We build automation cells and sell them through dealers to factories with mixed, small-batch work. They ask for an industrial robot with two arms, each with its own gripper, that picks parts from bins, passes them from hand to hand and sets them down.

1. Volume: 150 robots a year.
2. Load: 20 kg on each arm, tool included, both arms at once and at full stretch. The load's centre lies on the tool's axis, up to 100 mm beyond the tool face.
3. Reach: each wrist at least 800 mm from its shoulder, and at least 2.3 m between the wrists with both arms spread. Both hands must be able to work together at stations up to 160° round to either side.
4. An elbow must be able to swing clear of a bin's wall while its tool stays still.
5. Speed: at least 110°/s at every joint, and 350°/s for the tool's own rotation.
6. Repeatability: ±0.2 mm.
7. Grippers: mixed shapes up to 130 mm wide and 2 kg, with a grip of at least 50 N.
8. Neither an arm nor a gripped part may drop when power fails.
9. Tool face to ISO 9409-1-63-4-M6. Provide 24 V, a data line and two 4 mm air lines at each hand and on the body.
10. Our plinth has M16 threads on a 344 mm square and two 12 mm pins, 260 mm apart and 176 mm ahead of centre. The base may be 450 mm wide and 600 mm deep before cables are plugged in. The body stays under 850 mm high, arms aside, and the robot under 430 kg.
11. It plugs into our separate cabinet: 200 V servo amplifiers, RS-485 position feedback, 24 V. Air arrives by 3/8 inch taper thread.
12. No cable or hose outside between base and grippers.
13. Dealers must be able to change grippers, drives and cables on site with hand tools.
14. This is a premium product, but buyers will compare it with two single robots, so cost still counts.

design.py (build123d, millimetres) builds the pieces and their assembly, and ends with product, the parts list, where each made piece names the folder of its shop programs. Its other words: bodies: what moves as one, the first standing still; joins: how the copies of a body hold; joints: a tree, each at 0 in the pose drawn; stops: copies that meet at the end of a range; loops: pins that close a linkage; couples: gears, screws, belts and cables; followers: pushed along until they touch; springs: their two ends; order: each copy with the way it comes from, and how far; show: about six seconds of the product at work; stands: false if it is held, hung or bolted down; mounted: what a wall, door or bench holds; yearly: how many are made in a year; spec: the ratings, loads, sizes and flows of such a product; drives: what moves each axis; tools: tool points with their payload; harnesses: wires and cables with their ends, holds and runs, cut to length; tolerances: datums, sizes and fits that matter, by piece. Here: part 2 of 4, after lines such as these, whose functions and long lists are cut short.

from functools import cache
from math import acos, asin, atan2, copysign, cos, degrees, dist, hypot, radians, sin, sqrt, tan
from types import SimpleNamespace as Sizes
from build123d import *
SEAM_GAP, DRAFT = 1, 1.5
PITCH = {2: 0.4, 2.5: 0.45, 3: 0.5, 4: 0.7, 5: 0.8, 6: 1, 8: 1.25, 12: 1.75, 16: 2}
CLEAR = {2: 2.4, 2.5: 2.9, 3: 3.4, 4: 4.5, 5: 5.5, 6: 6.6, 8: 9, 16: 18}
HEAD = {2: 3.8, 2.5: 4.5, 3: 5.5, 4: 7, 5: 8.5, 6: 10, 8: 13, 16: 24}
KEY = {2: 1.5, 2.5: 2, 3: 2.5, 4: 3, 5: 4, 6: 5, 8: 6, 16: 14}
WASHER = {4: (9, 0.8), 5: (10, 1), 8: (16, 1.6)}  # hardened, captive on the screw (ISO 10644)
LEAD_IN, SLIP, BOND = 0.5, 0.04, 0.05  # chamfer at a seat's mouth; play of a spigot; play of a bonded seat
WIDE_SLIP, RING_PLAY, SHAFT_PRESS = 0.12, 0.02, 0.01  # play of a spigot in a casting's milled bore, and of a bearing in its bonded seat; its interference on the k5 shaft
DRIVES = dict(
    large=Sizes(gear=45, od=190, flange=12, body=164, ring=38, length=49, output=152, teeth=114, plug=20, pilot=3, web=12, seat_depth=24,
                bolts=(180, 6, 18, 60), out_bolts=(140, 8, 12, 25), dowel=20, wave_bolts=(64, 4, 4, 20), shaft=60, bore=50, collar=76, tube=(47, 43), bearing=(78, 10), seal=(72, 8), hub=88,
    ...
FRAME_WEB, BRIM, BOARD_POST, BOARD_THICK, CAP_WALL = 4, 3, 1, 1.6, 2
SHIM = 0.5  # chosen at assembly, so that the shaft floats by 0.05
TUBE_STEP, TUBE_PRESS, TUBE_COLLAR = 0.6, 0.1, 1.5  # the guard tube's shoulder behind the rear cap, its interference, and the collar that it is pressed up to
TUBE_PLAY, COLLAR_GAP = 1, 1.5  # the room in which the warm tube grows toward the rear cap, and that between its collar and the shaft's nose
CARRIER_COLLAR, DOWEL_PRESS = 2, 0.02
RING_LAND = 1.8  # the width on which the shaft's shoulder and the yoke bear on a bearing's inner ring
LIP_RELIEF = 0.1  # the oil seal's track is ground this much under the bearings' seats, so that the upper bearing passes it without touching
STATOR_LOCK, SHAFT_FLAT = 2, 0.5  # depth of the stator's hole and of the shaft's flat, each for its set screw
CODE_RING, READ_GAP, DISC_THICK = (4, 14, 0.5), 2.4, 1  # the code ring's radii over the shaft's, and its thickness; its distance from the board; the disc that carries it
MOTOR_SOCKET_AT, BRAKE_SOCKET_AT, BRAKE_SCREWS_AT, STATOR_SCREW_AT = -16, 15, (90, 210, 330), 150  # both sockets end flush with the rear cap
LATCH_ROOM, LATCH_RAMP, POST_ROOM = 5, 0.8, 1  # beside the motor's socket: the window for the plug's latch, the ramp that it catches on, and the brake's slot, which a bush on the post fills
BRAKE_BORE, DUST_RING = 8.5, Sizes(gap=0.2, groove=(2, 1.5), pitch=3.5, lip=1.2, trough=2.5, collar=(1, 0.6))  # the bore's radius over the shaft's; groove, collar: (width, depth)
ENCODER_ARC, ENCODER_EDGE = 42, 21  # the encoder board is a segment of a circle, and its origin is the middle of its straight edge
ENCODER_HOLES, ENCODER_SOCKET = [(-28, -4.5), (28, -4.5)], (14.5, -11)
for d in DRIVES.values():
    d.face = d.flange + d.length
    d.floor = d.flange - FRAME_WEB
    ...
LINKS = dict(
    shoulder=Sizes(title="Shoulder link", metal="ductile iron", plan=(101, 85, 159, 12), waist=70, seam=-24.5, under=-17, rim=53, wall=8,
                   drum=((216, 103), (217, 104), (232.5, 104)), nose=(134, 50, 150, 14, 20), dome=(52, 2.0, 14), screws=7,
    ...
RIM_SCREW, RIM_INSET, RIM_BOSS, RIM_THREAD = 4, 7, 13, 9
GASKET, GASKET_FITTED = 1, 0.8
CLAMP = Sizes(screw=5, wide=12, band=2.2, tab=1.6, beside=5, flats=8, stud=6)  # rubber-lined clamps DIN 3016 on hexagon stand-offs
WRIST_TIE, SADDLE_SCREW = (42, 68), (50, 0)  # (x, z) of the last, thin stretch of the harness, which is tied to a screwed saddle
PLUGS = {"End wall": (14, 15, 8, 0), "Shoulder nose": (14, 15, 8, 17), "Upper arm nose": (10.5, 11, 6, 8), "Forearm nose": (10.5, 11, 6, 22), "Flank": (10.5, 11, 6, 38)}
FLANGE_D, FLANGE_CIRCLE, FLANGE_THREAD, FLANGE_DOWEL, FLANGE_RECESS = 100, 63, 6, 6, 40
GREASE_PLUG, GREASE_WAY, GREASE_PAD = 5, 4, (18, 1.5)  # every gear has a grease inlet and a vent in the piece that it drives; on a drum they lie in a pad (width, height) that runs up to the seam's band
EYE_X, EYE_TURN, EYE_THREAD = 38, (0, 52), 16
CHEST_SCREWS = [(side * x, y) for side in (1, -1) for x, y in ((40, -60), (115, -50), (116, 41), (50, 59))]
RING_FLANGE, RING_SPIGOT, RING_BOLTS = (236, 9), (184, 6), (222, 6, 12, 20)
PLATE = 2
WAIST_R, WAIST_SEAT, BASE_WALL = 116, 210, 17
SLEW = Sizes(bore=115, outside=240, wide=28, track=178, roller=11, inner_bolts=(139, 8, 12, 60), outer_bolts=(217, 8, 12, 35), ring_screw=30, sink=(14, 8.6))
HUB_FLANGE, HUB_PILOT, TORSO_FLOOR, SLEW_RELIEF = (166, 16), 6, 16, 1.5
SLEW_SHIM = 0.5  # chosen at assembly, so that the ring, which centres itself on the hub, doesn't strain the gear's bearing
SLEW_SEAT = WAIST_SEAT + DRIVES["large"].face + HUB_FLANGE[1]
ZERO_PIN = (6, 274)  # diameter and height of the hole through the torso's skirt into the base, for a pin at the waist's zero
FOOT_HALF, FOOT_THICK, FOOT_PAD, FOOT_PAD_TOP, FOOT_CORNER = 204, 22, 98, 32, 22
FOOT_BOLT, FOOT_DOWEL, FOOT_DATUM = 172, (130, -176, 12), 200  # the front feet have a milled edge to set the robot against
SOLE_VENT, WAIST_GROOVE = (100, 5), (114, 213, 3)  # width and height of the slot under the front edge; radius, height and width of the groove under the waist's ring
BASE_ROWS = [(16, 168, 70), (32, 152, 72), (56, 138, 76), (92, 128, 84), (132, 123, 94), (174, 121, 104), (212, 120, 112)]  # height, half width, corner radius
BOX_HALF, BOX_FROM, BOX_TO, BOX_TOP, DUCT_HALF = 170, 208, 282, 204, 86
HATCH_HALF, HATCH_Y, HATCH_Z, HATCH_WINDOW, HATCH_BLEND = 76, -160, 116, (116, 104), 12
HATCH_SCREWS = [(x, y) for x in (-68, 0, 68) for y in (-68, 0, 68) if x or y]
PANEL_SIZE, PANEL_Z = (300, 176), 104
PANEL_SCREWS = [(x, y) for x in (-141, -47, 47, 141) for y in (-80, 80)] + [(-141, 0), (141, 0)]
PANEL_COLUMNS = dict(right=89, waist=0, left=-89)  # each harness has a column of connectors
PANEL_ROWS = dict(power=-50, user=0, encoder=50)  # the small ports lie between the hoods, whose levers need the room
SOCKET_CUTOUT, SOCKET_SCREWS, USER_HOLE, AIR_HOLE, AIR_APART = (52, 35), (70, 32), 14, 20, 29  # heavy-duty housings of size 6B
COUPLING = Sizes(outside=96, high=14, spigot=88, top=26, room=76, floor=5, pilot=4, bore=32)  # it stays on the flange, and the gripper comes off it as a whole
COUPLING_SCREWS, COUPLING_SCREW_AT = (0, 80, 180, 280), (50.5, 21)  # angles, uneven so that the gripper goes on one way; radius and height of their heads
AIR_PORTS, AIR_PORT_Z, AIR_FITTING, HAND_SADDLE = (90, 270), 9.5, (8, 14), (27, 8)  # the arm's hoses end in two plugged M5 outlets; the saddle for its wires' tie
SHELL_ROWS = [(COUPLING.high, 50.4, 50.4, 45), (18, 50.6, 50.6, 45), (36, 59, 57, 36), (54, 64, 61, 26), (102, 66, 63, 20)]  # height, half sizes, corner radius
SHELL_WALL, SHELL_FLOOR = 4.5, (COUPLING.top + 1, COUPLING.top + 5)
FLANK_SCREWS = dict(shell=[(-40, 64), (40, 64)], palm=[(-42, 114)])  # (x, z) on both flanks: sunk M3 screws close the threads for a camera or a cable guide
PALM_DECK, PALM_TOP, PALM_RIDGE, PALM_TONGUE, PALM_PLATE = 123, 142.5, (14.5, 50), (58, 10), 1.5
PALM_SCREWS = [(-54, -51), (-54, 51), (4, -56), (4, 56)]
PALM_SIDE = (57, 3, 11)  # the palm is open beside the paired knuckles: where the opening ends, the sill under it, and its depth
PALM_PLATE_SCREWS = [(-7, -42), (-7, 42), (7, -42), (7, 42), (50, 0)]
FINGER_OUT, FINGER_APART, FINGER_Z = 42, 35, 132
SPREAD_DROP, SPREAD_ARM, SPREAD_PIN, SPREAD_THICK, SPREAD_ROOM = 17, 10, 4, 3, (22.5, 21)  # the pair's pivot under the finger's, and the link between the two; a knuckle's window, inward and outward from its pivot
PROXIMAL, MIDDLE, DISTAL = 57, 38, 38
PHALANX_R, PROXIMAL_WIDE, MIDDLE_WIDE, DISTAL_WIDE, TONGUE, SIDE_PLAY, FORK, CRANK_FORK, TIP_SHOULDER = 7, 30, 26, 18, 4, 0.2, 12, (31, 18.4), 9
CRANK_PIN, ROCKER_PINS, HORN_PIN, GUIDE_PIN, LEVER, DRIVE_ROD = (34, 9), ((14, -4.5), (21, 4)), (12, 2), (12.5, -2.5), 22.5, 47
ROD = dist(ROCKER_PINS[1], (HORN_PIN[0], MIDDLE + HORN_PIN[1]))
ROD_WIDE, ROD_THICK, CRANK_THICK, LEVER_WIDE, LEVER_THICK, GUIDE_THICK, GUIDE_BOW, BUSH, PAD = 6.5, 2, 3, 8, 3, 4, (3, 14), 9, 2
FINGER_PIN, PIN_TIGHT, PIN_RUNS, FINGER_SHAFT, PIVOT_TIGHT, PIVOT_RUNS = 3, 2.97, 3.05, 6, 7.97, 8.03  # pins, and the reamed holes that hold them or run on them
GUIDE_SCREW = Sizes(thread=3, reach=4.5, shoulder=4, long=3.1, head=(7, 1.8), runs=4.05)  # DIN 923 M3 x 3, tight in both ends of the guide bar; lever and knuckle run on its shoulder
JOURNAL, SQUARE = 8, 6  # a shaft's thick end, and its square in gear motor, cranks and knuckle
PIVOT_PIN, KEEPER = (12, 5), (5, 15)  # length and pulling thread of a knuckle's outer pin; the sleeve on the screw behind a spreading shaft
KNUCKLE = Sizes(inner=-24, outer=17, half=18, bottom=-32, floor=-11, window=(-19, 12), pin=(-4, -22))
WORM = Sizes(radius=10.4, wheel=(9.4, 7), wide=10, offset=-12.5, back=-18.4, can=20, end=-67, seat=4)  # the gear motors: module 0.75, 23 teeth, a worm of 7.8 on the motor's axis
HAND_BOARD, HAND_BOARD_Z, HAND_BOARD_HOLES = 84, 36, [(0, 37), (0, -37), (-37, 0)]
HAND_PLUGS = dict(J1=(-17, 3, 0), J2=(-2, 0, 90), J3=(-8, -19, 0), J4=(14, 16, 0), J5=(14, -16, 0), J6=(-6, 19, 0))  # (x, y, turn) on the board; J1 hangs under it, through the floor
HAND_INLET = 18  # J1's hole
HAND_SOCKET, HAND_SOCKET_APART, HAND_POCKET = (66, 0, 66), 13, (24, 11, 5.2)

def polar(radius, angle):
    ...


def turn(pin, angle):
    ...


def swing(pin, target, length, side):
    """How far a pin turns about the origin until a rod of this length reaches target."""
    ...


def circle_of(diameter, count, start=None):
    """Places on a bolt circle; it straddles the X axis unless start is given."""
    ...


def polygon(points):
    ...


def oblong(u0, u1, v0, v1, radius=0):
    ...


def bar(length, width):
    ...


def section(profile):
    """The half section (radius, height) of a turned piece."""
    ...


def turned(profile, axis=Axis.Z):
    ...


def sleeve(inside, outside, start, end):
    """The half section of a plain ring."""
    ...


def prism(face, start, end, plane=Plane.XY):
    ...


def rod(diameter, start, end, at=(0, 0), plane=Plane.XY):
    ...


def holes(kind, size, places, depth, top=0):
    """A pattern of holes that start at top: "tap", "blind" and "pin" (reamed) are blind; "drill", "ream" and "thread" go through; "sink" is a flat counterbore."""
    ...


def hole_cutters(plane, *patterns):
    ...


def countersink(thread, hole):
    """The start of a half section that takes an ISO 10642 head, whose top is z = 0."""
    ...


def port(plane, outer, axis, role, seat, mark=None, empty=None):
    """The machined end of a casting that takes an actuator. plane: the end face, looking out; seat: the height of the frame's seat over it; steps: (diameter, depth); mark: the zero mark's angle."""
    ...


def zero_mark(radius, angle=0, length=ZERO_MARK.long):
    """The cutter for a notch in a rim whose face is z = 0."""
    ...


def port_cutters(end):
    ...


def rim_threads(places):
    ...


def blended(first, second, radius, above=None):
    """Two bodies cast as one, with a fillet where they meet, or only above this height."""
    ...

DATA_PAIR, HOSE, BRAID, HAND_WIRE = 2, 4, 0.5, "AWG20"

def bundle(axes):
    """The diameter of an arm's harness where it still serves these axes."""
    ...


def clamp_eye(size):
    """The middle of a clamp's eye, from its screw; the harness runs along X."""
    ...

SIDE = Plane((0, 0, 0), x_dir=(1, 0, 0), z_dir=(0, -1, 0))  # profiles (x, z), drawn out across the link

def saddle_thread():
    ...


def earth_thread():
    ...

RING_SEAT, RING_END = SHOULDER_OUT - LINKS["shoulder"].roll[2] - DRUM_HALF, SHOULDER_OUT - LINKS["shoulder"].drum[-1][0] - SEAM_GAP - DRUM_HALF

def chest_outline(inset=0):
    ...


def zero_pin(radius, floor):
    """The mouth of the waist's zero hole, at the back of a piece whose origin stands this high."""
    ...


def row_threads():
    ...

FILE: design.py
def ring_profile():
    d, drum = DRIVES["large"], LINKS["shoulder"].drum[0][1]
    spigot = (RING_SPIGOT[0] - WIDE_SLIP) / 2
    return [(d.body / 2, -RING_SPIGOT[1], -LEAD_IN), (spigot, -RING_SPIGOT[1], -1), (spigot, 0), (RING_FLANGE[0] / 2, 0, -LEAD_IN), (RING_FLANGE[0] / 2, RING_FLANGE[1], -1),
            (drum, RING_FLANGE[1], -1), (drum, RING_END, -1), (d.od / 2 + 1, RING_END, -LEAD_IN), (d.od / 2 + 1, RING_SEAT), (d.body / 2, RING_SEAT, -LEAD_IN)]


def ring_holes():
    d = DRIVES["large"]
    return [holes("drill", CLEAR[RING_BOLTS[1]], circle_of(RING_BOLTS[0], RING_BOLTS[2]), RING_FLANGE[1] + 0.2, RING_FLANGE[1]),
            holes("tap", d.bolts[1], circle_of(d.bolts[0], d.bolts[2]), d.bolts[3] - d.flange - d.ring + 2, RING_SEAT)]


def make_shoulder_ring():
    with BuildPart() as ring:
        revolve(section(ring_profile()))
        add(hole_cutters(Plane.XY, *ring_holes()), mode=Mode.SUBTRACT)
        add(Pos(0, 0, RING_END) * zero_mark(LINKS["shoulder"].drum[0][1]), mode=Mode.SUBTRACT)
    return ring.part


def make_chest_plate():
    with BuildPart() as plate:
        extrude(chest_outline(0.5), PLATE)
        with Locations(CHEST_SCREWS):
            Hole(CLEAR[RIM_SCREW] / 2)
    return plate.part


def make_lifting_eye():
    """DIN 580 M16."""
    with BuildPart() as eye:
        revolve(section([(0, -27), (EYE_THREAD / 2, -27, -1.2), (EYE_THREAD / 2, 0), (17.5, 0), (17.5, 5.4), (4, 12), (0, 12)]))
        with Locations(Location((0, 0, 30.5), (90, 0, 0))):
            Torus(24.5, 7)
        revolve(sleeve(EYE_THREAD, 60, -5, 0), mode=Mode.SUBTRACT)
    return eye.part


# ================================================================ base
HATCH = Plane((0, HATCH_Y, HATCH_Z), x_dir=(1, 0, 0), z_dir=(0, -1, 0))
PANEL = Plane((0, BOX_TO, PANEL_Z), x_dir=(-1, 0, 0), z_dir=(0, 1, 0))
PADS = Plane.XY.offset(FOOT_PAD_TOP)
BASE_TOP = SLEW_SEAT - SLEW_SHIM
CLAMP_BAR, CLAMP_LUGS = Sizes(long=126, side=15, screws=[(-56, 0), (56, 0)]), Plane((0, 124, 52), x_dir=(-1, 0, 0), z_dir=(0, 1, 0))  # the bar with the harnesses' clamps is screwed to two lugs in the duct
CLAMP_BAR_TOP = Plane((0, CLAMP_BAR.side / 2, CLAMP_BAR.side / 2), x_dir=(0, 0, -1), z_dir=(0, 1, 0))
BASE_EARTHS = [Plane((way * 110, BOX_FROM + BASE_WALL, 40), x_dir=(-way, 0, 0), z_dir=(0, 1, 0)) for way in (1, -1)]  # behind the connector panel, for the socket's and the panel's lead
PANEL_EARTH, EARTH_BOLT = (45, -26), (8, 16, (130, 176))  # the panel's earth screw; thread, length and place of the bolt on a rear foot for the cell's 10 mm2 earth


def base_port():
    return port(Plane((0, 0, BASE_TOP), x_dir=(0, 1, 0)), WAIST_R, "waist", "frame", WAIST_SEAT - BASE_TOP)


def slew_threads():
    circle, thread, count, length = SLEW.outer_bolts
    return holes("tap", thread, circle_of(circle, count), round(length - SLEW.wide + SLEW.sink[1] + 2))


def earth_bolt_thread():
    thread, length, place = EARTH_BOLT
    return holes("tap", thread, [place], length + 1)


def foot_holes():
    x, y, dowel = FOOT_DOWEL
    return [holes("drill", CLEAR[16], [(u * FOOT_BOLT, v * FOOT_BOLT) for u in (1, -1) for v in (1, -1)], FOOT_PAD_TOP + 0.2), holes("ream", dowel, [(x, y), (-x, y)], FOOT_PAD_TOP + 0.2)]


@cache
def base_body():
    edge, inner = FOOT_HALF, FOOT_HALF - FOOT_PAD
    pad = polygon([(inner, inner, 12), (edge, inner, 8), (edge, edge - FOOT_CORNER, 8), (edge - FOOT_CORNER, edge, 8), (inner, edge, 8)])
    with BuildPart(mode=Mode.PRIVATE) as flare:
        loft([Plane.XY.offset(z) * oblong(-half, half, -half, half, corner) for z, half, corner in BASE_ROWS])
    with BuildPart(mode=Mode.PRIVATE) as boss:
        extrude(oblong(-HATCH_HALF - 11, HATCH_HALF + 11, HATCH_Y - 5.8, -60, 12), HATCH_Z + HATCH_HALF + 4, taper=1.1)
        fillet(boss.edges().group_by(Axis.Z)[-1], 4)
    with BuildPart(mode=Mode.PRIVATE) as body:
        extrude(oblong(-BOX_HALF, BOX_HALF, BOX_FROM, BOX_TO + 5.8, 16), BOX_TOP, taper=1.1)
        fillet(body.edges().group_by(Axis.Z)[-1], 8)
        add(blended(flare.part.solid(), boss.part.solid(), HATCH_BLEND, BASE_ROWS[0][0] + 0.1))
        extrude(oblong(12 - edge, edge - 12, 12 - edge, edge - 12, 40), FOOT_THICK, taper=3)
        extrude([Rot(0, 0, 90 * k) * pad for k in range(4)], FOOT_PAD_TOP, taper=3)
        revolve(section([(0, 200), (WAIST_R + 1.7, 200), (WAIST_R, BASE_TOP), (0, BASE_TOP)]))
        extrude(oblong(-DUCT_HALF, DUCT_HALF, 40, BOX_FROM + 30, 12), BOX_TOP - 20, taper=1.1)
    return body.part.solid()


@cache
def base_room():
    """The cored hollow of the base"""
    roof, inside = BASE_TOP - base_port().depth, BASE_ROWS[-1][1] - BASE_WALL
    with BuildPart(mode=Mode.PRIVATE) as room:
        revolve(section([(0, -8), (inside + 34, -8), (inside + 34, 14), (inside + 14, 60, 80), (inside, roof, 8), (0, roof)]))
        add(prism(oblong(BASE_WALL + 2 - DUCT_HALF, DUCT_HALF - BASE_WALL - 2, -88, BOX_TOP - 20 - BASE_WALL - PANEL_Z, 12), 40 - BOX_TO, -20, PANEL))
        add(prism(oblong(BASE_WALL + 2 - BOX_HALF, BOX_HALF - BASE_WALL - 2, -92, BOX_TOP - BASE_WALL - PANEL_Z, 12), BOX_FROM + BASE_WALL - BOX_TO, -14, PANEL))
        add(prism(panel_window(), -20, 8, PANEL))
        add(prism(oblong(-HATCH_WINDOW[0] / 2 - 2, HATCH_WINDOW[0] / 2 + 2, -HATCH_WINDOW[1] / 2 - 2, HATCH_WINDOW[1] / 2 + 2, 14), -90, -8, HATCH))
        extrude([CLAMP_LUGS * (Pos(x, y) * Rot(0, 0, copysign(90, -x)) * bar(DUCT_HALF - abs(x), CLAMP_BAR.side + 3)) for x, y in CLAMP_BAR.screws], -CLAMP_BAR.side, mode=Mode.SUBTRACT)
    return room.part.solid()


def panel_window():
    wide, high = PANEL_SIZE[0] / 2 - 16, PANEL_SIZE[1] / 2 - 15
    return oblong(-wide, wide, -high, high, 10)


def hatch_window():
    return oblong(-HATCH_WINDOW[0] / 2, HATCH_WINDOW[0] / 2, -HATCH_WINDOW[1] / 2, HATCH_WINDOW[1] / 2, 12)


def make_base():
    with BuildPart() as base:
        add(base_body())
        extrude(PANEL * oblong(-200, 200, -120, 120), 10, mode=Mode.SUBTRACT)
        extrude(HATCH * oblong(-100, 100, -HATCH_HALF - 2, 100), 10, mode=Mode.SUBTRACT)
        extrude(SIDE.offset(FOOT_DATUM) * oblong(-FOOT_HALF, FOOT_HALF, 0, FOOT_PAD_TOP), 5, mode=Mode.SUBTRACT)
        add(base_room(), mode=Mode.SUBTRACT)
        extrude(HATCH * hatch_window(), -9, mode=Mode.SUBTRACT)
        extrude(oblong(-SOLE_VENT[0] / 2, SOLE_VENT[0] / 2, -FOOT_HALF, 0), SOLE_VENT[1], mode=Mode.SUBTRACT)
        revolve(sleeve(2 * WAIST_GROOVE[0], 2 * WAIST_R + 10, WAIST_GROOVE[1], sum(WAIST_GROOVE[1:])), mode=Mode.SUBTRACT)
        add(port_cutters(base_port()), mode=Mode.SUBTRACT)
        add([*hole_cutters(PADS, *foot_holes()), *hole_cutters(HATCH, rim_threads(HATCH_SCREWS)), *hole_cutters(PANEL, rim_threads(PANEL_SCREWS))], mode=Mode.SUBTRACT)
        add([*hole_cutters(base_port().plane, slew_threads()), *hole_cutters(zero_pin(WAIST_R + 0.5, 0), holes("ream", ZERO_PIN[0], [(0, 0)], 22))], mode=Mode.SUBTRACT)
        add([*hole_cutters(PADS, earth_bolt_thread()), *[cutter for plane in BASE_EARTHS for cutter in hole_cutters(plane, earth_thread())]], mode=Mode.SUBTRACT)
        add(hole_cutters(CLAMP_LUGS, lug_threads()), mode=Mode.SUBTRACT)
    return base.part


def lug_threads():
    return holes("tap", CLAMP.screw, CLAMP_BAR.screws, 11.5)


def make_clamp_bar():
    """Its back lies on the lugs at z = 0, and the clamps stand on its +Y side."""
    b = CLAMP_BAR
    with BuildPart() as piece:
        extrude(oblong(-b.long / 2, b.long / 2, -b.side / 2, b.side / 2), b.side)
        with Locations(b.screws):
            Hole(CLEAR[CLAMP.screw] / 2)
        add(hole_cutters(CLAMP_BAR_TOP, row_threads()), mode=Mode.SUBTRACT)
    return piece.part


HUB_TOP = HUB_FLANGE[1] + SLEW.wide + HUB_PILOT


def hub_profile():
    """The gear's output face is z = 0; the sleeve centres the roller ring and the torso."""
    d, rim, (seat, pilot) = DRIVES["large"], HUB_FLANGE[0] / 2, ((SLEW.bore - play) / 2 for play in (SLIP, WIDE_SLIP))
    return [(d.carrier / 2, 0, -LEAD_IN), (d.output / 2, 0), (d.output / 2, -d.pilot, -LEAD_IN), (rim, -d.pilot, -LEAD_IN), (rim, HUB_FLANGE[1], -LEAD_IN), (seat, HUB_FLANGE[1]),
            (seat, HUB_TOP - HUB_PILOT - 1), (pilot, HUB_TOP - HUB_PILOT), (pilot, HUB_TOP, -1), (d.carrier / 2, HUB_TOP, -1)]


def hub_holes():
    (circle, thread, count, _), thick = DRIVES["large"].out_bolts, HUB_FLANGE[1]
    screws, grease = circle_of(circle, count), circle_of((SLEW.bore + DRIVES["large"].carrier) / 2, 2)
    return [holes("drill", CLEAR[thread], screws, thick + 0.2, thick), holes("sink", SLEW.sink[0], screws, SLEW.sink[1], thick),
            holes("thread", SLEW.inner_bolts[1], circle_of(SLEW.inner_bolts[0], SLEW.inner_bolts[2], 0), thick + 0.2, thick),
            holes("drill", GREASE_WAY + 0.5, grease, HUB_TOP + 0.2, HUB_TOP), holes("tap", GREASE_PLUG, grease, 9.5, HUB_TOP)]


def make_waist_hub():
    with BuildPart() as hub:
        revolve(section(hub_profile()))
        for pattern in hub_holes():
            add(hole_cutters(Plane.XY, pattern), mode=Mode.SUBTRACT)
    return hub.part


def make_waist_shim():
    with BuildPart() as shim:
        revolve(sleeve(base_port().steps[0][0], 2 * WAIST_R, 0, SLEW_SHIM))
        with Locations(slew_threads().places):
            Hole(CLEAR[SLEW.outer_bolts[1]] / 2)
    return shim.part


def make_slew_ring(outer):
    circle, thread, count, _ = SLEW.outer_bolts if outer else SLEW.inner_bolts
    track, middle, vee = SLEW.track / 2 + 0.04 * outer, SLEW.wide / 2, SLEW.roller / 2
    race = [(track, SLEW.wide), (track, middle + vee), (track + vee, middle), (track, middle - vee), (track, 0)]
    with BuildPart() as ring:
        revolve(section([((SLEW.outside if outer else SLEW.bore) / 2, z, -1) for z in (0, SLEW.wide)] + race))
        with Locations([(*p, SLEW.wide) for p in circle_of(circle, count)]):
            CounterBoreHole(CLEAR[thread] / 2, SLEW.sink[0] / 2, SLEW.sink[1])
    return ring.part


def make_plate_gasket(name):
    outline, window, screws = dict(chest=(chest_outline(0.5), chest_outline(17), CHEST_SCREWS), front=(oblong(-HATCH_HALF, HATCH_HALF, -HATCH_HALF, HATCH_HALF, 10), hatch_window(), HATCH_SCREWS),
                                   panel=(oblong(*[way * size / 2 for size in PANEL_SIZE for way in (-1, 1)], 10), panel_window(), PANEL_SCREWS))[name]
    with BuildPart() as gasket:
        with BuildSketch():
            add(outline)
            add(window, mode=Mode.SUBTRACT)
            with Locations(screws):
                Circle(CLEAR[RIM_SCREW] / 2, mode=Mode.SUBTRACT)
        extrude(amount=GASKET)
    return gasket.part


BATTERY_SCREWS = [(-42, 0), (42, 0)]


def make_front_plate():
    with BuildPart() as plate:
        extrude(oblong(-HATCH_HALF, HATCH_HALF, -HATCH_HALF, HATCH_HALF, 10), 2 * PLATE)
        with Locations(HATCH_SCREWS):
            Hole(CLEAR[RIM_SCREW] / 2)
        with Locations(BATTERY_SCREWS):
            Hole(3 / 2)
    return plate.part


SOCKET_PLACES = [(x, PANEL_ROWS[row]) for x in PANEL_COLUMNS.values() for row in ("power", "encoder")]
SOCKET_THREADS = [(x + u * SOCKET_SCREWS[0] / 2, y + v * SOCKET_SCREWS[1] / 2) for x, y in SOCKET_PLACES for u in (1, -1) for v in (1, -1)]


def make_connector_panel():
    with BuildPart() as panel:
        with BuildSketch():
            RectangleRounded(*PANEL_SIZE, 10)
            with Locations(SOCKET_PLACES):
                RectangleRounded(*SOCKET_CUTOUT, 3, mode=Mode.SUBTRACT)
            with Locations([(x, PANEL_ROWS["user"]) for x in PANEL_COLUMNS.values()]):
                Circle(USER_HOLE / 2 + 0.2, mode=Mode.SUBTRACT)
                with Locations((-AIR_APART, 0), (AIR_APART, 0)):
                    Circle(AIR_HOLE / 2 + 0.2, mode=Mode.SUBTRACT)
        extrude(amount=2 * PLATE)
        with Locations(PANEL_SCREWS):
            Hole(CLEAR[RIM_SCREW] / 2)
        with Locations(*SOCKET_THREADS, PANEL_EARTH):
            Hole(4 / 2)
    return panel.part


# ================================================================ actuators
def frame_profile(size):
    d = DRIVES[size]
    body, brake, stator, hub, bearing, seal = (v / 2 for v in (d.body - WIDE_SLIP, d.brake[0], d.stator[0] - d.shrink, d.hub, d.bearing[0] + RING_PLAY, d.seal[0]))
    spigot, end = (d.output - SLIP) / 2, d.brake_end + 1.5
    return [(bearing, d.hub_end, -0.3), (stator - 1.5, d.hub_end), (stator - 1.5, d.stack_top), (stator, d.stack_top), (stator, d.brake_top, -0.3), (brake, d.brake_top), (brake, end, -0.3),
            (body, end, -LEAD_IN), (body, 0), (d.od / 2, 0, -LEAD_IN), (d.od / 2, d.flange, -LEAD_IN), (spigot, d.flange), (spigot, d.flange + 1.5, -LEAD_IN), (hub, d.flange + 1.5),
            (hub, d.hub_top, -LEAD_IN), (bearing, d.hub_top, -0.3), (bearing, d.flange), (seal, d.flange, -LEAD_IN), (seal, d.hub_end + d.bearing[1]), (bearing, d.hub_end + d.bearing[1])]


def frame_holes(size):
    d = DRIVES[size]
    return holes("drill", CLEAR[d.bolts[1]], circle_of(d.bolts[0], d.bolts[2]), d.flange + 0.2, d.flange)


def brake_screw_planes(size):
    """Where the heads of the three countersunk screws lie that hold the brake in the frame."""
    d = DRIVES[size]
    return [Plane((*polar(d.body / 2 - 0.2, angle), d.brake_end + 6), x_dir=(0, 0, 1), z_dir=(*polar(1, angle), 0)) for angle in BRAKE_SCREWS_AT]


def stator_screw(size):
    """The frame is shrunk hot on the stator, which earths it, and this set screw enters a hole in the stack: the plane of its tip, and that plane's depth in the frame."""
    d = DRIVES[size]
    tip = d.stator[0] / 2 - STATOR_LOCK
    return Plane((*polar(tip, STATOR_SCREW_AT), (d.stack_top + d.stack_end) / 2), x_dir=(0, 0, 1), z_dir=(*polar(1, STATOR_SCREW_AT), 0)), d.body / 2 - tip


def make_drive_frame(size):
    d, (tip, wall) = DRIVES[size], stator_screw(size)
    with BuildPart() as frame:
        revolve(section(frame_profile(size)))
        revolve(sleeve(d.hub, d.stator[0] - d.shrink - 3, d.hub_end - 1, d.floor), mode=Mode.SUBTRACT)
        add(hole_cutters(Plane.XY, frame_holes(size)), mode=Mode.SUBTRACT)
        add([plane * turned([*countersink(3, CLEAR[3]), (CLEAR[3] / 2, -7), (0, -7)]) for plane in brake_screw_planes(size)], mode=Mode.SUBTRACT)
        add(rod(3, -0.5, wall + 1, plane=tip), mode=Mode.SUBTRACT)
    return frame.part


def shaft_profile(size, stock=0):
    """The seat of the bearings and the nose are hardened for the seals, and ground together with the collar."""
    d = DRIVES[size]
    seat, tail, nose, bore = (d.shaft + SHAFT_PRESS) / 2 + stock, (d.shaft - SLIP) / 2, d.nose / 2 + stock, d.bore / 2
    return [(bore, d.shaft_end, -LEAD_IN), (tail - 0.6, d.shaft_end), (tail, d.shaft_end + 2), (tail, d.hub_end - 1.5), (seat, d.hub_end - 1), (seat, d.hub_top), (seat + RING_LAND, d.hub_top),
            (seat + RING_LAND, d.hub_top + 1), (d.collar / 2 + stock, d.hub_top + 1, -0.3 - stock), (d.collar / 2 + stock, d.plug_seat, -LEAD_IN - stock), (nose, d.plug_seat),
            (nose, d.nose_top - 1.5 - 3 * stock), (d.nose / 2 - LEAD_IN, d.nose_top), (bore, d.nose_top, -LEAD_IN)]


def lip_track(size):
    d = DRIVES[size]
    return d.hub_end + d.bearing[1] + 1, d.flange - 0.5


def key_span(size):
    """The middle and length of the key that drives yoke and brake hub."""
    d = DRIVES[size]
    return (d.hub_end - 2 + d.clip_at + 1) / 2, (d.hub_end - 2 - d.clip_at - 1) // 2 * 2


def shaft_threads(size):
    d = DRIVES[size]
    return holes("tap", d.wave_bolts[1], circle_of(d.wave_bolts[0], d.wave_bolts[2]), d.wave_bolts[3] - (d.plug_floor - d.plug_seat) + 1.5, d.plug_seat)


def make_hollow_shaft(size):
    d, (middle, length) = DRIVES[size], key_span(size)
    with BuildPart() as shaft:
        revolve(section(shaft_profile(size)))
        revolve(sleeve(d.clip[0], d.shaft + 1, d.clip_at - d.clip[1] - 0.1, d.clip_at), mode=Mode.SUBTRACT)  # DIN 471 groove
        revolve(sleeve(d.shaft - LIP_RELIEF, d.shaft + 1, *lip_track(size)), mode=Mode.SUBTRACT)
        extrude(shaft_flat(size) * oblong(-10, 10, -2, 2), 1, mode=Mode.SUBTRACT)
        with BuildSketch(Plane.YZ.offset(d.shaft / 2 - d.key[1])):
            with Locations((0, middle)):
                SlotOverall(length, d.key[0], rotation=90)
        extrude(amount=5, mode=Mode.SUBTRACT)
        add(hole_cutters(Plane.XY, shaft_threads(size)), mode=Mode.SUBTRACT)
    return shaft.part


def make_key(size):
    d, (middle, length) = DRIVES[size], key_span(size)
    with BuildPart() as key:
        with BuildSketch(Plane.YZ.offset(d.shaft / 2 - d.key[1])):
            with Locations((0, middle)):
                SlotOverall(length, d.key[0], rotation=90)
        extrude(amount=d.key[0])
    return key.part


def keyway_reach(size):
    d = DRIVES[size]
    return d.shaft / 2 - d.key[1] + d.key[0] + 0.2


def keyway(size):
    d = DRIVES[size]
    return prism(oblong(0, keyway_reach(size), -d.key[0] / 2, d.key[0] / 2), d.back, d.face)


def yoke_profile(size):
    """The yoke as turned; the cup's floor is then relieved round the land that bears on the bearing's inner ring."""
    d = DRIVES[size]
    seat, cup, hub = (d.yoke - BOND) / 2, d.hub / 2 + 1, d.shaft / 2 + 5
    return [(d.shaft / 2, d.yoke_end, -0.3), (hub, d.yoke_end, -0.3), (hub, d.stack_end - 2), (seat + 2, d.stack_end - 2, -0.3), (seat + 2, d.stack_end), (seat, d.stack_end),
            (seat, d.stack_top, -LEAD_IN), (cup, d.stack_top, -0.3), (cup, d.hub_end), (d.shaft / 2, d.hub_end, -0.3)]


def make_rotor_yoke(size):
    d = DRIVES[size]
    with BuildPart() as yoke:
        revolve(section(yoke_profile(size)))
        revolve(sleeve(d.shaft + 2 * RING_LAND, d.hub + 2, d.hub_end - 1, d.hub_end), mode=Mode.SUBTRACT)
        add(keyway(size), mode=Mode.SUBTRACT)
    return yoke.part


def disc_profile(size):
    d = DRIVES[size]
    bore, top, (hub, rim, _) = d.shaft / 2, d.clip_at - d.clip[1], CODE_RING
    return [(bore, d.shaft_end, -0.3), (bore + rim, d.shaft_end), (bore + rim, d.shaft_end + DISC_THICK), (bore + hub, d.shaft_end + DISC_THICK), (bore + hub, top, -0.3), (bore, top, -0.3)]


def shaft_flat(size):
    """The flat on which the encoder disc's set screw bears."""
    d = DRIVES[size]
    return Plane((0, d.shaft / 2 - SHAFT_FLAT, d.shaft_end + 4.2), x_dir=(1, 0, 0), z_dir=(0, 1, 0))


def make_encoder_disc(size):
    """Steel like the shaft, so that heat doesn't loosen it; its hub centres the code ring."""
    with BuildPart() as disc:
        revolve(section(disc_profile(size)))
        add(rod(3, -1, CODE_RING[0] + 1, plane=shaft_flat(size)), mode=Mode.SUBTRACT)
    return disc.part


def make_code_ring(size):
    """Chrome on glass: the absolute and the fine track for the read head, and outside them four sectors for the turn counter."""
    d, (hub, rim, thick) = DRIVES[size], CODE_RING
    with BuildPart() as ring:
        revolve(sleeve(d.shaft + 2 * hub + BOND, d.shaft + 2 * rim, d.shaft_end + DISC_THICK, d.shaft_end + DISC_THICK + thick))
    return ring.part


def dust_ring_profile(size):
    d, r = DRIVES[size], DUST_RING
    bore, seat, top = d.shaft / 2 + CODE_RING[0] + r.gap, d.shaft / 2 + BRAKE_BORE - BOND / 2, d.clip_at - d.clip[1] - 0.5
    rim, end = seat + r.collar[0], d.brake_end - r.collar[1]
    return [(bore, end, -0.3), (rim, end), (rim, d.brake_end), (seat, d.brake_end), (seat, top - r.trough, -0.3), (bore + r.lip, top - r.trough), (bore + r.lip, top), (bore, top)]


def dust_grooves(size):
    """The diameter of the grooves' floor, and the height at which each begins."""
    d, r, (bore, top) = DRIVES[size], DUST_RING, dust_ring_profile(size)[-1]
    return 2 * (bore + r.groove[1]), [d.brake_end + 1 + r.pitch * k for k in range(int((top - r.trough - d.brake_end - 0.5) / r.pitch))]


def make_dust_ring(size):
    floor, heights = dust_grooves(size)
    with BuildPart() as ring:
        revolve(section(dust_ring_profile(size)))
        revolve([sleeve(DRIVES[size].shaft, floor, z, z + DUST_RING.groove[0]) for z in heights], mode=Mode.SUBTRACT)
    return ring.part


def cap_profile(size):
    d = DRIVES[size]
    bore, inside, outside, rim = d.tube[0] / 2 - TUBE_STEP + 0.15, d.brake[0] / 2, d.body / 2 - 0.5, d.brake_end + 1.5
    return [(bore, d.back, -0.3), (outside, d.back, -1), (outside, rim, -0.3), (inside, rim, -0.3), (inside, d.back + CAP_WALL), (bore, d.back + CAP_WALL)]


def cap_windows(size):
    """The openings for the motor's, the brake's and the encoder's plug."""
    d = DRIVES[size]
    half, (x, y) = d.socket[1] / 2 + 1.5, ENCODER_SOCKET
    return [Rot(0, 0, MOTOR_SOCKET_AT) * oblong(d.socket_r - half, d.socket_r + half, -d.socket[1] / 2 - LATCH_ROOM, half, 2.5),
            Rot(0, 0, BRAKE_SOCKET_AT) * oblong(d.socket_r - 4.5, d.socket_r + 4.5, -5.5, 5.5, 2.5),
            oblong(x - 9, x + 9, d.board_y + y - 4.5, d.board_y + y + 4.5, 2.5)]


def make_rear_cap(size):
    d = DRIVES[size]
    with BuildPart() as cap:
        revolve(section(cap_profile(size)))
        extrude([Pos(0, 0, d.back) * window for window in cap_windows(size)], CAP_WALL, mode=Mode.SUBTRACT)
        add([rod(CLEAR[3], d.back, d.back + CAP_WALL, p) for p in d.cap_screws], mode=Mode.SUBTRACT)
    return cap.part


def carrier_profile(size):
    """Pressed into the driven link, it closes the gear's grease room with a lip seal on the shaft's nose, and holds the guard tube."""
    d = DRIVES[size]
    seal, seat, room, bore, top = d.nose_seal[0] / 2, (d.carrier + d.press) / 2, d.nose / 2 + 1, (d.tube[0] + 1.5) / 2, d.face + d.web
    return [(seal, d.nose_seal_at, -LEAD_IN), (seal + 2, d.nose_seal_at, -0.3), (seal + 2, d.face - CARRIER_COLLAR), (seat + 1.5, d.face - CARRIER_COLLAR), (seat + 1.5, d.face), (seat, d.face),
            (seat, top, -LEAD_IN), (bore, top, -0.3), (bore, d.tube_seat, -LEAD_IN), (room, d.tube_seat), (room, d.nose_top), (seal, d.nose_top)]


def make_seal_carrier(size):
    with BuildPart() as carrier:
        revolve(section(carrier_profile(size)))
    return carrier.part

def tube_profile(size):
    """Pressed into the seal's carrier, and shut in between that and the rear cap."""
    d = DRIVES[size]
    (outside, bore), top = (v / 2 for v in d.tube), d.face + d.web
    seat, shoulder = outside + (1.5 + TUBE_PRESS) / 2, d.back + CAP_WALL + TUBE_PLAY
    return [(bore, d.back, -0.4), (outside - TUBE_STEP, d.back, -0.3), (outside - TUBE_STEP, shoulder), (outside, shoulder), (outside, d.tube_seat - TUBE_COLLAR),
            (outside + 2.5, d.tube_seat - TUBE_COLLAR), (outside + 2.5, d.tube_seat), (seat, d.tube_seat), (seat, top, -LEAD_IN), (bore, top, -1)]


def make_guard_tube(size):
    with BuildPart() as tube:
        revolve(section(tube_profile(size)))
    return tube.part


def make_encoder_board():
    """Its parts face +Z, which is toward the rear cap."""
    with BuildPart() as board:
        with BuildSketch():
            with Locations((0, ENCODER_EDGE)):
                Circle(ENCODER_ARC)
            Rectangle(2 * ENCODER_ARC, ENCODER_ARC, align=(Align.CENTER, Align.MAX), mode=Mode.INTERSECT)
        extrude(amount=BOARD_THICK)
        with Locations(ENCODER_HOLES):
            Hole(2.2 / 2)
    return board.part


def make_stator(size):
    """Stack and potted windings, with the post that carries its socket back through brake and cap."""
    d = DRIVES[size]
    outside, inside, _, winding = d.stator
    half, socket = d.socket[1] / 2, Rot(0, 0, MOTOR_SOCKET_AT) * Pos(d.socket_r, 0)
    bush = half + POST_ROOM - 0.05
    with BuildPart() as stator:
        revolve(sleeve(inside, outside, d.stack_end, d.stack_top))
        revolve(Plane.XZ * oblong(inside / 2 + 1, outside / 2 - 2.2, d.stack_end - winding, d.stack_top + winding, -1))
        add(socket * prism(square(2 * half), d.back, d.stack_end - 1))
        add(socket * prism(oblong(-bush, 20, -bush, bush), d.brake_end, d.brake_end + 6) & rod(d.brake[0] - 0.1, d.back, 0))
        add(socket * prism(polygon([(-half, d.back + 1), (-half, d.back + 3.5), (-half - LATCH_RAMP, d.back + 3.5)]), -0.7, 0.7, Plane.YZ))
        add(rod(3.1, 0, STATOR_LOCK + 1, plane=stator_screw(size)[0]), mode=Mode.SUBTRACT)
    return stator.part


def make_magnet_ring(size):
    d = DRIVES[size]
    with BuildPart() as magnets:
        revolve(sleeve(d.yoke, d.stator[1] - 2 * d.air_gap, d.stack_end, d.stack_top))
    return magnets.part


def board_screws(size):
    return [(x, y + DRIVES[size].board_y) for x, y in ENCODER_HOLES]


def make_brake(size):
    """Side plate, armature and field core, with posts for the encoder board and the cap."""
    d = DRIVES[size]
    outside, bore, lining, half = (d.brake[0] - SLIP) / 2, d.shaft / 2 + BRAKE_BORE, d.socket_r - d.socket[1] / 2 - 1.5, d.socket[1] / 2 + POST_ROOM
    top = d.brake_top
    with BuildPart() as brake:
        revolve(section([(bore, d.brake_end), (outside, d.brake_end, -0.3), (outside, top - 7.4), (outside - 3, top - 7.4), (outside - 3, top - 2), (outside, top - 2), (outside, top, -0.3), (bore, top),
                         (bore, top - 2), (lining, top - 2), (lining, top - 5), (bore, top - 5)]))
        add(Rot(0, 0, MOTOR_SOCKET_AT) * prism(oblong(d.socket_r - half, outside + 1, -half, half), d.brake_end, top), mode=Mode.SUBTRACT)
        add(Rot(0, 0, BRAKE_SOCKET_AT) * prism(oblong(d.socket_r - 2.8, d.socket_r + 2.8, -3.6, 3.6), d.back, d.brake_end))
        add([rod(4.5, d.board_at, d.brake_end, p) for p in board_screws(size)] + [rod(6, d.back + CAP_WALL, d.brake_end, p) for p in d.cap_screws])
        add([rod(2, d.board_at, d.board_at + 6, p) for p in board_screws(size)] + [rod(3, d.back + CAP_WALL, d.back + CAP_WALL + 6, p) for p in d.cap_screws], mode=Mode.SUBTRACT)
        add([rod(3, -12, 0, plane=plane) for plane in brake_screw_planes(size)], mode=Mode.SUBTRACT)
    return brake.part


def make_brake_disc(size):
    d = DRIVES[size]
    with BuildPart() as disc:
        revolve(sleeve(d.shaft, d.shaft + 11, d.clip_at + SHIM, d.yoke_end))
        revolve(sleeve(d.shaft + 2, 2 * d.socket_r - d.socket[1] - 4, d.brake_top - 4.9, d.brake_top - 2.1))
        add(keyway(size), mode=Mode.SUBTRACT)
    return disc.part


def make_flexspline(size):
    d = DRIVES[size]
    cup, brim = d.teeth / 2 - 1, d.flange + BRIM
    with BuildPart() as hat:
        revolve(section([(d.output / 2, d.flange), (d.od / 2, d.flange), (d.od / 2, brim), (cup + 0.6, brim), (cup + 0.6, d.plug_seat - 2), (cup + 0.9, d.plug_seat - 2), (cup + 0.9, d.face - 2), (cup, d.face - 2),
                         (cup, brim - 0.6), (d.output / 2, brim - 0.6)]))
        with Locations(circle_of(d.bolts[0], d.bolts[2])):
            Hole(CLEAR[d.bolts[1]] / 2)
    return hat.part


def raceway(size, play):
    """The vee in which the crossed rollers run, as corners of a half section."""
    d = DRIVES[size]
    radius, middle, deep = (d.output - SLIP) / 2 + play, d.flange + BRIM + d.ring / 3, d.od / 40
    return [(radius, middle - deep), (radius + deep, middle), (radius, middle + deep)]


def make_output_bearing(size):
    d, race = DRIVES[size], raceway(size, 0.04)
    bottom, top = d.flange + BRIM, d.flange + d.ring
    with BuildPart() as ring:
        revolve(section([(race[0][0], bottom), *race, (race[0][0], top), (d.od / 2, top, -LEAD_IN), (d.od / 2, bottom)]))
        with Locations(circle_of(d.bolts[0], d.bolts[2])):
            Hole(CLEAR[d.bolts[1]] / 2)
    return ring.part


def make_circular_spline(size):
    d, race = DRIVES[size], raceway(size, 0)
    circle, thread, count, _ = d.out_bolts
    bottom = d.flange + BRIM + 1
    with BuildPart() as spline:
        revolve(section([(d.teeth / 2 + 2, bottom), (race[0][0], bottom), *race, (race[0][0], d.face, -LEAD_IN), (d.teeth / 2, d.face), (d.teeth / 2, d.plug_seat - 2), (d.teeth / 2 + 2, d.plug_seat - 4)]))
        add([rod(thread, d.face - 2 * thread, d.face, p) for p in circle_of(circle, count)], mode=Mode.SUBTRACT)
        add([rod(thread - DOWEL_PRESS, d.face - d.dowel / 2, d.face, p) for p in circle_of(circle, 2, 0)], mode=Mode.SUBTRACT)
    return spline.part


def make_wave_generator(size):
    d = DRIVES[size]
    circle, thread, count, _ = d.wave_bolts
    bore, outside, bottom, top, well = d.nose / 2 + 0.3, d.teeth / 2 - 1.04, d.plug_seat - 1.5, d.face - 3, max(circle + HEAD[thread], d.nose_seal[0] + 4) / 2 + 1
    with BuildPart() as plug:
        revolve(section([(bore, d.plug_seat), ((d.collar + SLIP) / 2, d.plug_seat), ((d.collar + SLIP) / 2, bottom), (outside, bottom, -LEAD_IN), (outside, top, -LEAD_IN), (well, top), (well, d.plug_floor), (bore, d.plug_floor)]))
        with Locations(circle_of(circle, count)):
            Hole(CLEAR[thread] / 2)
    return plug.part


def make_bearing_ring(size, outer):
    bore, (outside, width) = DRIVES[size].shaft, DRIVES[size].bearing
    track = (2 * bore + outside) / 6 + 0.02 * outer
    race = [(track, width), (track, width / 2 + 1.5), (track + 1.5, width / 2), (track, width / 2 - 1.5), (track, 0)]
    with BuildPart() as ring:
        revolve(section([((outside if outer else bore) / 2, z, -0.3) for z in (0, width)] + race))
    return ring.part


def make_oil_seal(shaft, outside, width):
    lip = shaft / 2
    with BuildPart() as seal:
        revolve(section([(lip + 0.6, 0), (outside / 2, 0), (outside / 2, width), (outside / 2 - 1, width), (outside / 2 - 1, 1.2), (lip + 1.5, 1.2), (lip + 1.2, width - 0.5), (lip, width - 0.5), (lip, width - 1.5)]))
    return seal.part


def make_shim(size):
    with BuildPart() as shim:
        revolve(sleeve(DRIVES[size].shaft + 0.1, DRIVES[size].shim, 0, SHIM))
    return shim.part


def make_circlip(groove, thick, outside):
    with BuildPart() as clip:
        revolve(sleeve(groove, outside, 0, thick), revolution_arc=330 if groove > 10 else 240)
    return clip.part


# ================================================================ standard parts
def make_screw(standard, thread, length):
    """ISO 4762 cap, ISO 7380 button, ISO 10642 countersunk and ISO 4026 set screws."""
    r = thread / 2
    head = dict(ISO4762=[(r, 0), (HEAD[thread] / 2, 0), (HEAD[thread] / 2, thread, -thread / 10)], ISO7380=[(r, 0), (1.9 * r, 0), (1.9 * r, 0.2 * r), (1.5 * r, 0.8 * r), (r, 1.1 * r)],
                ISO10642=[(r, -1.24 * r), (2.24 * r, 0)], ISO4026=[(r, 0)])[standard]
    with BuildPart() as screw:
        revolve(section([(0, -length), (r, -length, -0.6 * PITCH[thread]), *head, (0, head[-1][1])]))
        with BuildSketch(Plane.XY.offset(head[-1][1])):
            RegularPolygon(KEY[thread] / 2 * dict(ISO4762=1, ISO4026=0.6).get(standard, 0.8), 6, major_radius=False)
        extrude(amount=-0.45 * thread, mode=Mode.SUBTRACT)
    return screw.part


def make_washer_screw(thread, length):
    """A cap screw with its captive washer, whose underside is z = 0."""
    outside, thick = WASHER[thread]
    with BuildPart() as screw:
        revolve(section([(0, thick - length), (thread / 2, thick - length, -0.6 * PITCH[thread]), (thread / 2, 0), (outside / 2, 0), (outside / 2, thick), (HEAD[thread] / 2, thick),
                         (HEAD[thread] / 2, thick + thread, -thread / 10), (0, thick + thread)]))
        with BuildSketch(Plane.XY.offset(thick + thread)):
            RegularPolygon(KEY[thread] / 2, 6, major_radius=False)
        extrude(amount=-0.45 * thread, mode=Mode.SUBTRACT)
    return screw.part


def make_spacer(outside, length):
    with BuildPart() as spacer:
        revolve(sleeve(FINGER_PIN + 0.2, outside, 0, length))
    return spacer.part


def make_dowel(diameter, length):
    with BuildPart() as pin:
        revolve(section([(0, 0), (diameter / 2, 0, -0.3), (diameter / 2, length, -0.3), (0, length)]))
    return pin.part


def make_pull_dowel():
    length, size = PIVOT_PIN
    with BuildPart() as pin:
        revolve(section([(size / 2, 0), (JOURNAL / 2, 0, -0.3), (JOURNAL / 2, length, -0.3), (size / 2, length)]))
    return pin.part


def make_shoulder_screw():
    """DIN 923; the face of its shoulder is z = 0."""
    s, (head, high) = GUIDE_SCREW, GUIDE_SCREW.head
    with BuildPart() as screw:
        revolve(section([(0, -s.reach), (s.thread / 2, -s.reach, -0.3), (s.thread / 2, 0), (s.shoulder / 2, 0), (s.shoulder / 2, s.long), (head / 2, s.long), (head / 2, s.long + high, -0.4), (0, s.long + high)]))
        extrude(Plane.XY.offset(s.long + high) * oblong(-head, head, -0.4, 0.4), -high / 2, mode=Mode.SUBTRACT)
    return screw.part


def make_base_socket():
    """A bulkhead housing with its crimp insert and locking pegs; the panel's face is z = 0."""
    wide, high = SOCKET_CUTOUT
    with BuildPart() as socket:
        extrude(oblong(-40, 40, -21.7, 21.7, 4), 4)
        extrude(oblong(-30, 30, -21.5, 21.5, 4), 28)
        extrude(oblong(0.5 - wide / 2, wide / 2 - 0.5, 0.5 - high / 2, high / 2 - 0.5, 3), -12)
        extrude(Plane.XY.offset(16) * oblong(2 - wide / 2, wide / 2 - 2, -high / 2, high / 2, 2), 12, mode=Mode.SUBTRACT)
        add([rod(5, *span, (0, 18), SIDE) for span in ((-24, -21), (21, 24))])
        with GridLocations(*SOCKET_SCREWS, 2, 2):
            Hole(CLEAR[4] / 2)
    return socket.part


def make_bulkhead(thread, flats, front, bore):
    """A round socket or air union that a nut or thread holds in a wall; the wall's face is z = 0."""
    with BuildPart() as fitting:
        with BuildSketch():
            RegularPolygon(flats / 2, 6, major_radius=False)
        extrude(amount=5)
        revolve(section([(0, -12), (thread / 2, -12, -LEAD_IN), (thread / 2, front, -LEAD_IN), (bore / 2, front), (bore / 2, 6), (0, 6)]))
    return fitting.part


def make_air_fitting():
    outside, length = AIR_FITTING
    with BuildPart() as fitting:
        revolve(section([(1, -3.5), (2.5, -3.5, -LEAD_IN), (2.5, 0), (outside / 2, 0), (outside / 2, length, -LEAD_IN), (HOSE / 2, length), (HOSE / 2, 2), (1, 2)]))
    return fitting.part


def make_panel_nut(thread, flats):
    with BuildPart() as nut:
        with BuildSketch():
            RegularPolygon(flats / 2, 6, major_radius=False)
            Circle(thread / 2, mode=Mode.SUBTRACT)
        extrude(amount=4)
    return nut.part


def make_battery_pack():
    """Three lithium AA cells in a holder, each with its own socket."""
    with BuildPart() as pack:
        extrude(oblong(-47, 47, -8, 8, 3), 3)
        extrude(oblong(-34, 34, -40, 28, 3), 12)
        add([rod(14.5, -25, 25, (x, 11), SIDE) for x in (-22, 0, 22)])
        with Locations(BATTERY_SCREWS):
            Hole(CLEAR[3] / 2)
    return pack.part


def make_clamp(size):
    c, (_, y, z) = CLAMP, clamp_eye(size)
    with BuildPart() as clamp:
        extrude(polygon([(-c.wide / 2 + 0.5, y), (c.wide / 2 - 0.5, y), (c.wide / 2 - 0.5, c.beside + 0.5, 4), (-c.wide / 2 + 0.5, c.beside + 0.5, 4)]), c.tab)
        with BuildSketch(Plane.YZ):
            with Locations((y, z)):
                Circle(z - 0.1)
                Circle(size / 2, mode=Mode.SUBTRACT)
        extrude(amount=c.wide / 2, both=True)
        Hole(CLEAR[c.screw] / 2)
    return clamp.part


def make_post(length):
    c = CLAMP
    with BuildPart() as post:
        with BuildSketch():
            RegularPolygon(c.flats / 2, 6, major_radius=False)
        extrude(amount=length)
        revolve(section([(0, -c.stud), (c.screw / 2, -c.stud, -LEAD_IN), (c.screw / 2, 0), (0, 0)]))
        add(rod(c.screw, length - c.stud - 3, length), mode=Mode.SUBTRACT)
    return post.part


def make_plug(name):
    """A slice of round cord, cut to the slant of its wall."""
    _, cord, length, slant = PLUGS[name]
    rise = cord * tan(radians(slant))
    with BuildPart() as plug:
        Cylinder(cord / 2, 4 * cord)
        extrude(SIDE * polygon([(-cord, -rise - length), (cord, rise - length), (cord, rise), (-cord, -rise)]), cord, both=True, mode=Mode.INTERSECT)
    return plug.part


def saddle_bridge():
    """(x, z) of the top of a saddle's bridge, from its screw."""
    x, z = WRIST_TIE
    return x - SADDLE_SCREW[0], z - bundle("T") / 2 - 0.3 - LINKS["wrist"].rim - saddle_thread().top


def make_tie_saddle():
    x, top = saddle_bridge()
    with BuildPart() as saddle:
        extrude(oblong(-4, 4, -4, 4, 1), 3)
        extrude(oblong(x - 4.5, x + 4.5, -2.75, 2.75, 1), top)
        extrude(Plane.XY.offset(3) * oblong(x - 2.5, x + 2.5, -5, 5), top - 5, mode=Mode.SUBTRACT)
        Hole(CLEAR[3] / 2)
    return saddle.part


# ================================================================ gripper
# A finger's pieces lie flat: X is toward its back, Y along the phalanx, Z along the pins.
SHELL_TOP, SPREAD_Z = SHELL_ROWS[-1][0], FINGER_Z - SPREAD_DROP
HAND_WALL = Plane(HAND_SOCKET, x_dir=(0, 1, 0), z_dir=(1, 0, 0))
HAND_SOCKETS = [(way * HAND_SOCKET_APART, 0) for way in (1, -1)]
SPREAD_LINK = hypot(2 * FINGER_APART, 2 * SPREAD_ARM)
TORQUE_PIN = (FINGER_APART + KNUCKLE.pin[1], SPREAD_Z + KNUCKLE.pin[0])
LEVER_AT = degrees(atan2(ROCKER_PINS[1][1], ROCKER_PINS[1][0]) - asin((LEVER_WIDE + FINGER_PIN) / 2 / hypot(*ROCKER_PINS[1])))  # the long pin lies on its edge
LEVER_PIN = polar(LEVER, LEVER_AT)
GUIDE = dist(GUIDE_PIN, (LEVER_PIN[0], PROXIMAL + LEVER_PIN[1]))


def pinch(lean):
    """A free finger at this lean: how far rocker, fingertip and crank are turned on the proximal phalanx."""
    (x, y), (lower, upper) = turn(GUIDE_PIN, lean), ROCKER_PINS
    rocker = swing(LEVER_PIN, (x, y - PROXIMAL), GUIDE, 1)
    (x, y), (u, v) = turn(upper, rocker), turn(lower, rocker)
    return Sizes(rocker=rocker, tip=swing(HORN_PIN, (x, y - MIDDLE), ROD, 1), crank=swing(CRANK_PIN, (u, v + PROXIMAL), DRIVE_ROD, -1))


def stroke(start, end):
    """The crank's turn from one lean to another."""
    return round(start - end + pinch(end).crank - pinch(start).crank, 1)


def radial(radius, z, angle):
    return Plane((*polar(radius, angle), z), x_dir=(0, 0, 1), z_dir=(*polar(1, angle), 0))


def coupling_profile():
    c, pilot = COUPLING, (FLANGE_RECESS - SLIP) / 2
    return [(c.bore / 2, -c.pilot, -1), (pilot, -c.pilot, -LEAD_IN), (pilot, 0), (c.outside / 2, 0, -LEAD_IN), (c.outside / 2, c.high, -0.3), ((c.spigot - WIDE_SLIP) / 2, c.high),
            ((c.spigot - WIDE_SLIP) / 2, c.top, -1), (c.room / 2, c.top, -LEAD_IN), (c.room / 2, c.floor), (c.bore / 2, c.floor, -3)]


def coupling_holes():
    floor = COUPLING.floor
    return [holes("drill", CLEAR[FLANGE_THREAD], circle_of(FLANGE_CIRCLE, 4), floor + 0.2, floor), holes("ream", FLANGE_DOWEL - 0.03, [(-FLANGE_CIRCLE / 2, 0)], floor + 0.2, floor),
            holes("thread", 3, [HAND_SADDLE], floor + 0.2, floor)]


def coupling_threads():
    """Mouth and length of the M5 threads through its wall: for the gripper, and the air outlets."""
    c = COUPLING
    return [(radial(outside / 2, z, angle), (outside - c.room) / 2 + 0.3)
            for outside, z, angles in ((c.spigot, COUPLING_SCREW_AT[1], COUPLING_SCREWS), (c.outside, AIR_PORT_Z, AIR_PORTS)) for angle in angles]


def make_coupling():
    with BuildPart() as coupling:
        revolve(section(coupling_profile()))
        add(hole_cutters(Plane.XY, *coupling_holes()), mode=Mode.SUBTRACT)
        add([rod(5, -length, 0.2, plane=mouth) for mouth, length in coupling_threads()], mode=Mode.SUBTRACT)
    return coupling.part


def shell_slices(inset, floor, top):
    heights = [floor, *[row[0] for row in SHELL_ROWS[1:-1]], top]
    return [Plane.XY.offset(z) * oblong(inset - x, x - inset, inset - y, y - inset, corner - inset) for z, (_, x, y, corner) in zip(heights, SHELL_ROWS)]


def shell_room(stock=0):
    with BuildPart(mode=Mode.PRIVATE) as room:
        loft(shell_slices(SHELL_WALL, COUPLING.high, SHELL_TOP + 3), ruled=True)
        split(bisect_by=Plane.XY.offset(SHELL_FLOOR[1]))
        fillet(room.faces().sort_by(Axis.Z)[0].edges(), 3)
        add([Pos(x, y, 0) * Rot(0, 0, degrees(atan2(y, x))) * turned([(0, 0), (7.5, 0), (5.5, SHELL_TOP + 4 + stock), (0, SHELL_TOP + 4 + stock)]) for x, y in PALM_SCREWS], mode=Mode.SUBTRACT)
        add([Pos(x, y, 0) * turned([(0, 0), (5, 0), (3.7, HAND_BOARD_Z + stock), (0, HAND_BOARD_Z + stock)]) for x, y in HAND_BOARD_HOLES], mode=Mode.SUBTRACT)
    return room.part.solid()


def shell_body(stock=0):
    with BuildPart(mode=Mode.PRIVATE) as shell:
        loft(shell_slices(0, COUPLING.high - 2, SHELL_TOP + 2), ruled=True)
        extrude(Plane.XY.offset(SHELL_TOP + 2) * oblong(40, HAND_SOCKET[0] + 3.6, -30, 30, 6), HAND_SOCKET[2] - 17 - SHELL_TOP, taper=DRAFT)
        add(prism(oblong(-99, 99, -99, 99), COUPLING.high - stock, SHELL_TOP + stock), mode=Mode.INTERSECT)
    return shell.part.solid()


def shell_threads():
    """From the rim: for the palm, and for the board."""
    return [holes("tap", 4, PALM_SCREWS, 11), holes("tap", 3, HAND_BOARD_HOLES, 5.5, HAND_BOARD_Z - SHELL_TOP)]


def flank_seats(piece):
    """The tops of the flanks' screws, 0.3 under the surface."""
    (low, _, narrow, _), (high, _, wide, _) = SHELL_ROWS[-2:]
    return [Plane((x, way * round(narrow + (wide - narrow) * min((z - low) / (high - low), 1) - 0.3, 1), z), z_dir=(0, way, 0)) for x, z in FLANK_SCREWS[piece] for way in (1, -1)]


def flank_thread():
    return holes("tap", 3, [(0, 0)], 7.3, 0.3)


def flank_cutters(piece):
    return [cutter for seat in flank_seats(piece) for cutter in (seat * turned(countersink(3, 0)), *hole_cutters(seat, flank_thread()))]


def socket_pocket():
    half, high, corner = HAND_POCKET
    return oblong(-half, half, -high, high, corner), holes("thread", 12, HAND_SOCKETS, 10)


def make_gripper_shell():
    (pocket, sockets), seat, foot = socket_pocket(), COUPLING.spigot / 2, COUPLING.high
    with BuildPart() as shell:
        add(shell_body())
        add(shell_room(), mode=Mode.SUBTRACT)
        revolve(section([(0, foot), (seat + LEAD_IN, foot), (seat, foot + LEAD_IN), (seat, SHELL_FLOOR[0]), (0, SHELL_FLOOR[0])]), mode=Mode.SUBTRACT)
        add(rod(HAND_INLET, *SHELL_FLOOR, HAND_PLUGS["J1"][:2]), mode=Mode.SUBTRACT)
        extrude(HAND_WALL * pocket, 5, mode=Mode.SUBTRACT)
        add([*hole_cutters(Plane.XY.offset(SHELL_TOP), *shell_threads()), *hole_cutters(HAND_WALL, sockets)], mode=Mode.SUBTRACT)
        recess = turned([(0, 8), (7, 8), (7, 1), (6, 0.4), countersink(5, CLEAR[5])[-1], (CLEAR[5] / 2, -8), (0, -8)])
        add([radial(*COUPLING_SCREW_AT, angle) * recess for angle in COUPLING_SCREWS], mode=Mode.SUBTRACT)
        for cutter in flank_cutters("shell"):
            add(cutter, mode=Mode.SUBTRACT)
    return shell.part


def palm_outline():
    _, x, y, corner = SHELL_ROWS[-1]
    return oblong(-x, x, -y, y, corner)


def palm_ridge(inset=0):
    """The palm's face, with its tongue between the paired fingers."""
    (x, y), (tip, half) = [[v - inset for v in sizes] for sizes in (PALM_RIDGE, PALM_TONGUE)]
    side = [(tip, half, 5 - inset), (x, half, 3.2 + inset), (x, y, 6 - inset), (-x, y, 6 - inset)]
    return polygon([*side, *[(u, -v, radius) for u, v, radius in reversed(side)]])


THUMB_WINDOW = (-FINGER_OUT - KNUCKLE.outer - 0.05, -FINGER_OUT - KNUCKLE.inner + 0.05, -KNUCKLE.half - 0.05, KNUCKLE.half + 0.05)
LINK_WALL = FINGER_OUT + KNUCKLE.inner - SPREAD_THICK - SIDE_PLAY


def palm_windows():
    inner, outer = FINGER_APART - SPREAD_ROOM[0], FINGER_APART + SPREAD_ROOM[1]
    return [oblong(*THUMB_WINDOW, 3.2), *[oblong(LINK_WALL, FINGER_OUT + KNUCKLE.outer + 0.1, *sides, 3.2) for sides in ((inner, outer), (-outer, -inner))]]


def link_slot():
    """The spread link's way through the tongue, which the palm's plate covers"""
    return oblong(LINK_WALL, LINK_WALL + 6.4, -24, 24, 2.7)


def palm_pockets():
    """(outline, ceiling) of the rooms for the spreading motor and for putting the shafts in"""
    end = FINGER_APART + WORM.radius + 3.2
    motor = polygon([(x, y, 3.2) for x, y in ((-12, -end), (11, -end), (11, 10), (WORM.seat, 10), (WORM.seat, end), (-12, end))])
    return [(motor, SPREAD_Z + 11), *[(oblong(-46, -4, y - 11, y + 11, 4), SPREAD_Z + 5) for y in (FINGER_APART, -FINGER_APART)]]


def palm_bores():
    """(x of the mouth, y, z, diameter, depth) of the reamed holes along X."""
    x = SHELL_ROWS[-1][1]
    return [(x, FINGER_APART, SPREAD_Z, PIVOT_RUNS, x - 2), (x, -FINGER_APART, SPREAD_Z, PIVOT_RUNS, x - 2), (-x, 0, SPREAD_Z, PIVOT_RUNS, 9)]


def keeper_holes():
    """From the underside: a screw with a sleeve behind each spreading shaft keeps it in"""
    return holes("tap", 3, [(WORM.seat - WORM.wide - KEEPER[0] / 2 - 0.4, way * FINGER_APART) for way in (1, -1)], 6.5, SHELL_TOP - palm_pockets()[0][1])


def palm_side():
    """The opening beside a paired knuckle, seen from the flank."""
    return oblong(LINK_WALL, PALM_SIDE[0], SHELL_TOP + PALM_SIDE[1], PALM_DECK + 4, 3.2)


def palm_holes():
    """From the deck."""
    return [holes("drill", CLEAR[4], PALM_SCREWS, PALM_DECK - SHELL_TOP + 0.2), holes("sink", 8, PALM_SCREWS, 5), holes("tap", 3, PALM_PLATE_SCREWS, 5.5, PALM_TOP - PALM_DECK)]
